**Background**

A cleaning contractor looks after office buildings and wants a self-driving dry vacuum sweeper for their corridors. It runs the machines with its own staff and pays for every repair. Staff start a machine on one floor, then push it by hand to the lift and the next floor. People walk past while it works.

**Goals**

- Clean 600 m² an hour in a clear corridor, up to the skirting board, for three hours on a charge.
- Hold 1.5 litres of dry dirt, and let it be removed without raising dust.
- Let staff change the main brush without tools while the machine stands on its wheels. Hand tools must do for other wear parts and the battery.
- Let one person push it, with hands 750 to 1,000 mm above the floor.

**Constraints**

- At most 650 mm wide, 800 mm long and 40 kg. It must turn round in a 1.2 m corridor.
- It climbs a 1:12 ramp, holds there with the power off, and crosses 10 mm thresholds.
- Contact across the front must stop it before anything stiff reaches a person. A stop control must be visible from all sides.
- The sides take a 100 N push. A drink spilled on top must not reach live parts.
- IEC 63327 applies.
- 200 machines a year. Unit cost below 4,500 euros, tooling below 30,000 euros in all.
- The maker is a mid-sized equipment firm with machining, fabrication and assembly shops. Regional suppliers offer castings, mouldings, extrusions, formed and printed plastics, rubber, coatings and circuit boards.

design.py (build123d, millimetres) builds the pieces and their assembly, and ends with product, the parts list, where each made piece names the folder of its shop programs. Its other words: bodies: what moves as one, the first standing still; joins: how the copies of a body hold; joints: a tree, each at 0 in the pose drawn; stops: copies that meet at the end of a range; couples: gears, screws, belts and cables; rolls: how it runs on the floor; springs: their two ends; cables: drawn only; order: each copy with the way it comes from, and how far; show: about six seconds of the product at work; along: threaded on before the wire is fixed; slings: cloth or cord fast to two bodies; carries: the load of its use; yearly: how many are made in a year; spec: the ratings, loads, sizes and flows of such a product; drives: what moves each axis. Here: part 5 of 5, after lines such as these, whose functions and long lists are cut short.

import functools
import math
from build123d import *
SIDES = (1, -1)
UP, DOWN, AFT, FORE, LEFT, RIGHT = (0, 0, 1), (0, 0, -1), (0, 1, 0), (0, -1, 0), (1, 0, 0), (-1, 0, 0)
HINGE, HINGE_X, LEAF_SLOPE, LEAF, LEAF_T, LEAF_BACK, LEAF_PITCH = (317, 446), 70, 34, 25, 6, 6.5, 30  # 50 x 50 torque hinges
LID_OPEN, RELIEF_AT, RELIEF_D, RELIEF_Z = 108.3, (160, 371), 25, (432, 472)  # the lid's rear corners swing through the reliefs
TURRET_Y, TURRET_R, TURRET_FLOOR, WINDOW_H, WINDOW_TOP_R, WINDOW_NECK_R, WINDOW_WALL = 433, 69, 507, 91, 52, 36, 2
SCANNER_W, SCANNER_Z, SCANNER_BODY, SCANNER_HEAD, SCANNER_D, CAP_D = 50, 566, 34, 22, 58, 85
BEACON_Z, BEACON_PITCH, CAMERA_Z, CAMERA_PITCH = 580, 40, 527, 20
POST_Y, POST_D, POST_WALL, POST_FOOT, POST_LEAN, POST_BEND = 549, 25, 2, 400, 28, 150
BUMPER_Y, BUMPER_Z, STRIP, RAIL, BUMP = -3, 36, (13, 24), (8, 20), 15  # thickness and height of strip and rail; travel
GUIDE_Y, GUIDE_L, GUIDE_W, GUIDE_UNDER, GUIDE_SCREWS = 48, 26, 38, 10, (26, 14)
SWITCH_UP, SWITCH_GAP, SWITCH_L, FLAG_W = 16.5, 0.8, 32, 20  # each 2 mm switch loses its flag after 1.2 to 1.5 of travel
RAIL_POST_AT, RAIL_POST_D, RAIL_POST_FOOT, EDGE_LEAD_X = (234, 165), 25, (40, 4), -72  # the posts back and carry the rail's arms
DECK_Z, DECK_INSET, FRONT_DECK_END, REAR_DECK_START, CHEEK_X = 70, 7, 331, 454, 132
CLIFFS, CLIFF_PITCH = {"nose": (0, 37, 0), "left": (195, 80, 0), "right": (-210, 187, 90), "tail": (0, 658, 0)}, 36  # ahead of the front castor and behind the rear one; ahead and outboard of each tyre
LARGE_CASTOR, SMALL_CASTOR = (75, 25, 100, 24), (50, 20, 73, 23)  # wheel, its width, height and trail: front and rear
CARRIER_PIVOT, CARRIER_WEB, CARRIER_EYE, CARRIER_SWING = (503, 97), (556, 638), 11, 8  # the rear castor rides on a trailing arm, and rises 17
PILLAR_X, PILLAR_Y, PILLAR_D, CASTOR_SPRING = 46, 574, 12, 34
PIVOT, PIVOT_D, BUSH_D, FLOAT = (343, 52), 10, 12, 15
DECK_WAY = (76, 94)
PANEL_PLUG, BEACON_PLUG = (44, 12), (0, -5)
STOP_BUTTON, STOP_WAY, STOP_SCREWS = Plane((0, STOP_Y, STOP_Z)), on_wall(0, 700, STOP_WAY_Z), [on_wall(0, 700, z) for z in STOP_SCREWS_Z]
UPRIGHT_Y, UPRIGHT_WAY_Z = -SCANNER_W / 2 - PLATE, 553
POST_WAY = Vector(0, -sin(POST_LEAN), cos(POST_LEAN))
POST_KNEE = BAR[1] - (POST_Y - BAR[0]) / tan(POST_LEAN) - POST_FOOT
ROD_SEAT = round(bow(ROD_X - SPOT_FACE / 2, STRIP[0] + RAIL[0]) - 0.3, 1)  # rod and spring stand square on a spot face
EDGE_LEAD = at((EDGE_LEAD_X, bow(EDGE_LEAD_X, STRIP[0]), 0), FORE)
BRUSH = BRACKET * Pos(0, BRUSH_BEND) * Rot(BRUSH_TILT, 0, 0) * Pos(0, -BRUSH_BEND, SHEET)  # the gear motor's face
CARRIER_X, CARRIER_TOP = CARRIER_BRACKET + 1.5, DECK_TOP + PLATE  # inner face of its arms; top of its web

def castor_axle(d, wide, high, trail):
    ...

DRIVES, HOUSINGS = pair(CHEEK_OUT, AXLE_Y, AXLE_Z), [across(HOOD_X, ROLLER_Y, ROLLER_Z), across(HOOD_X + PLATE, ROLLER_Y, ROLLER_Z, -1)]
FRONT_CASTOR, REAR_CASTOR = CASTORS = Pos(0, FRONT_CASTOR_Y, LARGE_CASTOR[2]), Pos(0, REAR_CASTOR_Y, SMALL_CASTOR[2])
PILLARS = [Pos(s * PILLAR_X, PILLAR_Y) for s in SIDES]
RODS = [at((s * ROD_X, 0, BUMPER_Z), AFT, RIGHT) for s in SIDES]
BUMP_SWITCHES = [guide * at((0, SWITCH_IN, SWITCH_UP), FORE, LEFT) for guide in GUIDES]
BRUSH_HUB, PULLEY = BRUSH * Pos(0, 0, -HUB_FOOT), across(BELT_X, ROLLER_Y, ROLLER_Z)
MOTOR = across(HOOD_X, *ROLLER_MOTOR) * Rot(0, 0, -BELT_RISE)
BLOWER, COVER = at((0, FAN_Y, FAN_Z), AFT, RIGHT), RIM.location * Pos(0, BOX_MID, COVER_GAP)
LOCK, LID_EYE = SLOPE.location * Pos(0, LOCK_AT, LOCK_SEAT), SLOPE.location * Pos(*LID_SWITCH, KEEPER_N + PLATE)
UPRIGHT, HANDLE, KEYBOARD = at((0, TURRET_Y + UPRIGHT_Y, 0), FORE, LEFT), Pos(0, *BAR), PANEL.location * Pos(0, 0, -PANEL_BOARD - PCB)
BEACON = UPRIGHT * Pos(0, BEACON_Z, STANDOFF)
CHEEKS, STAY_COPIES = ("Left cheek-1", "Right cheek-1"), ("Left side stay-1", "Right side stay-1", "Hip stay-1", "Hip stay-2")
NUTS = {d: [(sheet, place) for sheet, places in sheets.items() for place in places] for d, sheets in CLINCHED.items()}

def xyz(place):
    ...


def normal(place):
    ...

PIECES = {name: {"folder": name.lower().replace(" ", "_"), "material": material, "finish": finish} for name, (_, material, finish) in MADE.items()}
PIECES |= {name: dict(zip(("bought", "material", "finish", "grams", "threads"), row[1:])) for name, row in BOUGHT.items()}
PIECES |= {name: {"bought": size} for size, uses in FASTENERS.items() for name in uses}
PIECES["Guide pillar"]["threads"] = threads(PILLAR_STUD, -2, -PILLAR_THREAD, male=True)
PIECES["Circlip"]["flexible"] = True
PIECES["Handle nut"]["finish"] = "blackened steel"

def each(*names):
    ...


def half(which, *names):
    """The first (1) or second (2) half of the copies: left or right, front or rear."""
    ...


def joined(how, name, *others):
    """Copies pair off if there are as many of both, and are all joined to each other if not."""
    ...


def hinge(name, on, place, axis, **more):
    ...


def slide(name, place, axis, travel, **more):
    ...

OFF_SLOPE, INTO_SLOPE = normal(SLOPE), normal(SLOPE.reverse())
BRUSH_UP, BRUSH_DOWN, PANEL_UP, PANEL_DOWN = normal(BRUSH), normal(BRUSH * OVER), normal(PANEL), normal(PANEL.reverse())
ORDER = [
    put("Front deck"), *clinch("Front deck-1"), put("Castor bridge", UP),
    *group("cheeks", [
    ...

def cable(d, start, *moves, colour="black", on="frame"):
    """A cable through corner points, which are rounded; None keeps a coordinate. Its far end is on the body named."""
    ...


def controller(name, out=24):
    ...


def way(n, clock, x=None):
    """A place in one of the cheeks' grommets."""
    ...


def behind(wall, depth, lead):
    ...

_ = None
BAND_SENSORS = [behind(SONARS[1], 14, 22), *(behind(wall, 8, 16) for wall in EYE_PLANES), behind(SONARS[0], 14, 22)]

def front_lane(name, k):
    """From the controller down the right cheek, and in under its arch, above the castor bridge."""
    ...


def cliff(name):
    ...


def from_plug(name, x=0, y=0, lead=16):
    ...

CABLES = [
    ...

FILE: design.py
    cable(3, *from_plug("Turret", 2, -2), (-44, _, 294), (-58, 540, 330), (-46, 485, 425), (-6, TURRET_Y - 4, 440), (_, _, 556), (0, TURRET_Y + UPRIGHT_Y - 7, _),
          BEACON * Pos(*BEACON_PLUG, -3), colour="grey"),
    cable(3, UPRIGHT * Pos(0, CAMERA_Z + 13, 8), (_, _, 552), (5, TURRET_Y - 6, _), (_, _, 430), (-46, 485, 418), (-54, 545, 326), (-30, 595, 292), *from_plug("Turret", -2, -2)[::-1]),
    cable(4.5, (0, TURRET_Y + 5, SCANNER_Z), (_, _, 425), (-46, 485, 410), (_, 545, 330), (-32, 595, 300), *from_plug("Turret", -2, 2)[::-1]),
    cable(4, *from_plug("Handle"), (-6, 590, 343), (0, POST_Y - 2, _), (_, POST_Y - 6.5, 385), (_, _, POST_FOOT + POST_KNEE),
          *(HANDLE * Pos(POST_WAY * along) for along in (-40, 17)), colour="grey"),  # it is threaded down the post before its plug is soldered on
    cable(3, *controller("tail"), (-148, 470, 220), way(2, 2), (-92, _, _), (-74, 530, _), (-84, 622, _), (-50, 653, _), *cliff("tail"), colour="grey"),
    cable(3, *controller("band", 37.5), (_, 235, 255), (-215, 150, 190), *BAND_SENSORS[0], colour="grey"),
    *(cable(3, *a[::-1], *b, colour="grey") for a, b in zip(BAND_SENSORS, BAND_SENSORS[1:])),
    *(cable(3, *front_lane(f"{side} bump", k), (-DECK_WAY[0] - 30, _, _), (s * (DECK_WAY[0] + 1), DECK_WAY[1] - 3, _), (_, _, BUMPER_Z + SWITCH_UP), (_, 31, _),
            *behind(switch, -SWITCH_L, -11), colour="grey") for side, s, k, switch in zip(("left", "right"), SIDES, (2, 0), BUMP_SWITCHES)),
    cable(3, *front_lane("edge", 1), (EDGE_LEAD_X, _, _), (_, DECK_WAY[1] + 3, _), (_, _, BUMPER_Z), (_, 65, BUMPER_Z + 8), (_, 40, BUMPER_Z), (_, EDGE_LEAD.position.Y, _),
          colour="grey", on="bumper"),
    cable(3, *controller("right cliff", 34), (_, 250, 220), (*CLIFFS["right"][:2], 140), (_, _, DECK_Z), colour="grey"),
    cable(3, *front_lane("nose cliff", 3), (-60, _, _), *cliff("nose"), colour="grey"),
    cable(3, *front_lane("left cliff", 4), (-20, _, _), (110, 56, _), (155, _, _), *cliff("left"), colour="grey"),
    cable(3, *front_lane("lid", 5), (-40, _, _), (40, 125, 175), *behind(LID_EYE, 0, 28), colour="grey"),
]


def sweeping(seconds):
    return {joint: round(speed * seconds) for joint, speed in (("side brush", 600), ("roller", 1200), ("fan", 2400))}


product = {
    "name": "Floor cleaning robot",
    "yearly": 200,  # an estimate
    "pieces": PIECES,
    "bodies": {
        "frame": each("Front deck"),
        **{f"{side} wheel": half(n, "Wheel shaft", "Key", "Wheel hub", "Tyre", "Hub washer", "Hub screw") for n, side in ((1, "left"), (2, "right"))},
        "front swivel": each("Front castor fork"), "front castor": each("Front castor wheel"), "rear swivel": each("Castor fork"), "rear castor": each("Castor wheel"),
        "suspension": each("Castor carrier", "Carrier bush", "Castor plate") + half(2, "Castor screw", "Castor nut"),
        "side brush": each("Brush shaft", "Brush hub", "Side brush", "Brush screw") + ["Set screw-1"],
        "roller deck": each("Roller hood", "Idler plate", "Motor plate", "Float arm", "Hood spigot", "Hood lug", "Lug screw", "Pivot bush", "Bearing housing", "Housing screw", "Bearing outer ring",
                            "Roller motor", "Roller motor screw", "Hood flap", "Flap strip", "Flap screw", "M3 clinch nut", "Belt", "Guard post", "Belt guard", "Guard screw",
                            "Side flap", "Hood tube", "Idler cover", "Idler stud", "Idler thumb nut", "Circlip", "Height screw", "Height nut") + each("M6 clinch nut")[-1:],
        "roller": each("Roller shaft", "Idler shaft", "Roller brush", "Bearing inner ring", "Roller pulley") + ["Set screw-2"],
        "roller rotor": each("Roller rotor", "Motor pulley") + ["Set screw-3"],
        "fan": each("Impeller"),
        "bumper": each("Bumper rail", "Bumper strip", "Bumper end", "Bumper rod", "Rail screw", "Bumper flag", "Rod screw", "Edge bush"),
        "lid": each("Lid", "Latch plate", "Left lid pad", "Right lid pad", "Hinge bar", "Hinge insert", "Lid leaf", "Leaf screw", "Lock barrel", "Lock nut"),
        "lock": each("Lock plug", "Lock cam", "Cam screw"),
        "stop button": each("Stop button"),
    },
    "joins": [
        *(join for cheek in ("Left cheek", "Right cheek") for join in joined("weld", cheek, "Front deck", "Rear deck", "Bulkhead", "Hinge beam", "Battery tray", "Mast brace")),
        *joined("weld", "Hinge beam", "Bulkhead"), *joined("weld", "Mast brace", "Mast foot"), *joined("weld", "Carrier bracket", "Rear deck", "Battery tray"),
        *joined("weld", "Rear deck", "Mast foot", "Tail rib"), *joined("weld", "Castor bridge", "Front deck"), *joined("weld", "Mast", "Handle socket"), *joined("weld", "Crossbar", "Handle post"),
        *joined("weld", "Roller hood", "Idler plate", "Motor plate", "Float arm", "Hood spigot"), *joined("weld", "Hood tube", "Idler plate", "Motor plate"),
        *joined("overmould", "Tyre", "Wheel hub"),
        *([bearing, shaft, "press"] for bearing, shaft in zip(each("Bearing inner ring"), each("Roller shaft", "Idler shaft"))),
        # The bushes are sold oversize, and are drawn at the size of their seats
        *joined("press", "Carrier bush", "Castor carrier"), *joined("press", "Pivot bush", "Float arm"),
        # Rubber and foam that are stretched on or squeezed in, and pull off by hand
        *joined("press", "Crossbar", "Grip", "Cable bush"), *joined("press", "Keypad", "Control panel"), *joined("press", "Blower", "Silencer", "Fan sleeve"),
        *joined("press", "Bag guard", "Filter"), *joined("press", "Edge bush", "Bumper rail"), *joined("press", "Exhaust hose", "Exhaust duct", "Vent spigot"),
        ["Fan sleeve-1", "Duct spigot-2", "press"], ["Filter-1", "Duct spigot-2", "press"], ["Dust bag-1", "Duct spigot-1", "press"], ["Bellows-1", "Duct spigot-1", "press"],
        # The inserts are melted in and hold by their knurl, and the sheet flows into each nut's undercut
        *joined("press", "Boss insert", "Band boss"), *joined("press", "Hinge insert", "Hinge bar"),
        *([f"M{d} clinch nut-{n}", sheet, "press"] for d, nuts in NUTS.items() for n, (sheet, place) in enumerate(nuts, 1)),
        *joined("glue", "Dust box", "Duct spigot", "Box gasket", "Cover spacer"), *joined("glue", "Bumper rail", "Bumper strip", "Bumper end"),
        *joined("glue", "Front band", "Front trim", "Band boss", "Distance sensor", "Sonar"), *joined("glue", "Lid", "Latch plate", "Hinge bar", "Left lid pad", "Right lid pad"),
        *joined("glue", "Control panel", "Shell", "Display window"), *joined("glue", "Handle head", "Head cap", "Head sensor"), *joined("glue", "Service boss", "Shell"),
        *([copy, sheet, "glue"] for copy, sheet in zip(each("Heat block", "Diode block"), (*CHEEKS, CHEEKS[0], CHEEKS[0]))),  # thermal epoxy
        # Adhesive tape that peels off
        *joined("glue", "Scanner cap", "Laser scanner"), *joined("glue", "Battery strap", "Battery pad"), *joined("glue", "Thermal pad", "Heat block"),
        *joined("glue", "Diode thermal pad", "Diode block"), *([copy, host, "glue"] for copy, host in zip(each("Stay shim"), 2 * STAY_COPIES)),
        *([copy, plate, "glue"] for copy, plate in zip(each("Side flap"), each("Motor plate", "Idler cover"))),
    ],
    "joints": [
        hinge("left wheel", "frame", DRIVES[0], LEFT), hinge("right wheel", "frame", DRIVES[1], LEFT),
        hinge("front swivel", "frame", FRONT_CASTOR, UP), hinge("front castor", "front swivel", FRONT_CASTOR * castor_axle(*LARGE_CASTOR), LEFT),
        hinge("suspension", "frame", (0, *CARRIER_PIVOT), LEFT, range=[0, CARRIER_SWING]),
        hinge("rear swivel", "suspension", REAR_CASTOR, UP), hinge("rear castor", "rear swivel", REAR_CASTOR * castor_axle(*SMALL_CASTOR), LEFT),
        hinge("side brush", "frame", BRUSH, BRUSH_UP),
        hinge("roller deck", "frame", (0, *PIVOT), RIGHT, range=[0, FLOAT]),  # with a new brush: the height screw lets it 2 degrees lower as the bristles wear
        hinge("roller", "roller deck", PULLEY, RIGHT), hinge("roller rotor", "roller deck", MOTOR, RIGHT),
        hinge("fan", "frame", BLOWER, AFT),
        slide("bumper", RODS[0], AFT, [0, BUMP]),
        hinge("lid", "frame", (0, *HINGE), RIGHT, range=[0, LID_OPEN], after={"lock": 90}, holds_by=["Fixed leaf-1", "Lid leaf-1"]),
        hinge("lock", "lid", LOCK, OFF_SLOPE, range=[0, 90], holds_by=["Lock barrel-1", "Lock plug-1"]),
        slide("stop button", STOP_BUTTON.origin, normal(STOP_BUTTON.reverse()), [0, 5], holds_by=["Stop switch-1", "Stop button-1"]),  # it latches in, and is twisted to release
    ],
    "stops": [
        {"joint": "suspension", "at": 0, "between": ["Castor carrier-1", "Rear deck-1"]},
        {"joint": "suspension", "at": CARRIER_SWING, "between": ["Castor carrier-1", "Guide pillar-1"]},
        {"joint": "roller deck", "at": 0, "between": ["Height screw-1", "Front deck-1"]},
        {"joint": "roller deck", "at": FLOAT, "between": ["Float arm-1", "Front deck-1"]},
        {"joint": "bumper", "at": 0, "between": ["Bumper flag-1", "Bumper guide-1"]},
        {"joint": "bumper", "at": BUMP, "between": ["Bumper rod-1", "Bumper guide-1"]},
        {"joint": "lid", "at": 0, "between": ["Latch plate-1", "Lock keeper-1"]},
        {"joint": "lid", "at": LID_OPEN, "between": ["Left lid pad-1", "Left cheek-1"]},
    ],
    "couples": [{"follows": "roller rotor", "drive": "roller", "between": ["Motor pulley-1", "Roller pulley-1"], "belt": "Belt-1"}],
    "drives": [
        *({"joint": f"{side} wheel", "by": half(n, "Gearhead", "Wheel shaft"), "rated": 4.5, "peak": 9, "speed": 600, "brake": True} for n, side in ((1, "left"), (2, "right"))),
        {"joint": "side brush", "by": each("Brush motor", "Brush shaft"), "rated": 0.35, "peak": 1, "speed": 600},
        {"joint": "roller", "by": each("Roller motor", "Roller rotor"), "rated": 0.46, "peak": 0.91, "speed": 7200},  # after the belt: 11.5 N at the tufts, at 5 m/s
        {"joint": "fan", "by": each("Blower", "Impeller"), "rated": 0.04, "peak": 0.06, "speed": 108000},
    ],
    "springs": [
        *({"copy": copy, "from": ["suspension", xyz(place * Pos(0, 0, CARRIER_TOP))], "to": ["frame", xyz(place * Pos(0, 0, CARRIER_TOP + CASTOR_SPRING))]}
          for copy, place in zip(each("Castor spring"), PILLARS)),
        *({"copy": copy, "from": ["bumper", xyz(place * Pos(0, 0, ROD_SEAT))], "to": ["frame", xyz(place * Pos(0, 0, GUIDE_Y))]} for copy, place in zip(each("Bumper spring"), RODS)),
    ],
    "slings": [["Bellows-1", "frame", "roller deck"]],  # a hose with an elastic cuff on each spigot: it folds, and is never taut
    "rolls": {"along": list(FORE), "wheels": [["left wheel", "Tyre-1"], ["right wheel", "Tyre-2"], ["front castor", "Front castor wheel-1"], ["rear castor", "Castor wheel-1"]]},
    "cables": CABLES,
    "order": ORDER,
    "show": [
        {"light": True, "seconds": 0.3},
        {"move": {"roll": 750, **sweeping(2.8)}, "seconds": 2.8, "steady": True},
        {"move": {"roll": 750 + BUMP, "bumper": BUMP, **sweeping(3)}, "seconds": 0.2, "steady": True},
        {"move": {"roll": 680, "bumper": 0, "front swivel": 180, "rear swivel": 180, **sweeping(4.2)}, "seconds": 1.2},
        {"move": {"lock": 90}, "seconds": 0.4},
        {"move": {"lid": 90}, "seconds": 1.4},
    ],
    "carries": [{"on": each("Dust box"), "newtons": 50}],
    "spec": {"grams": 35000, "volts": 25.6, "watts": 190, "run_hours": 3},  # estimates; the mass is with the battery
}
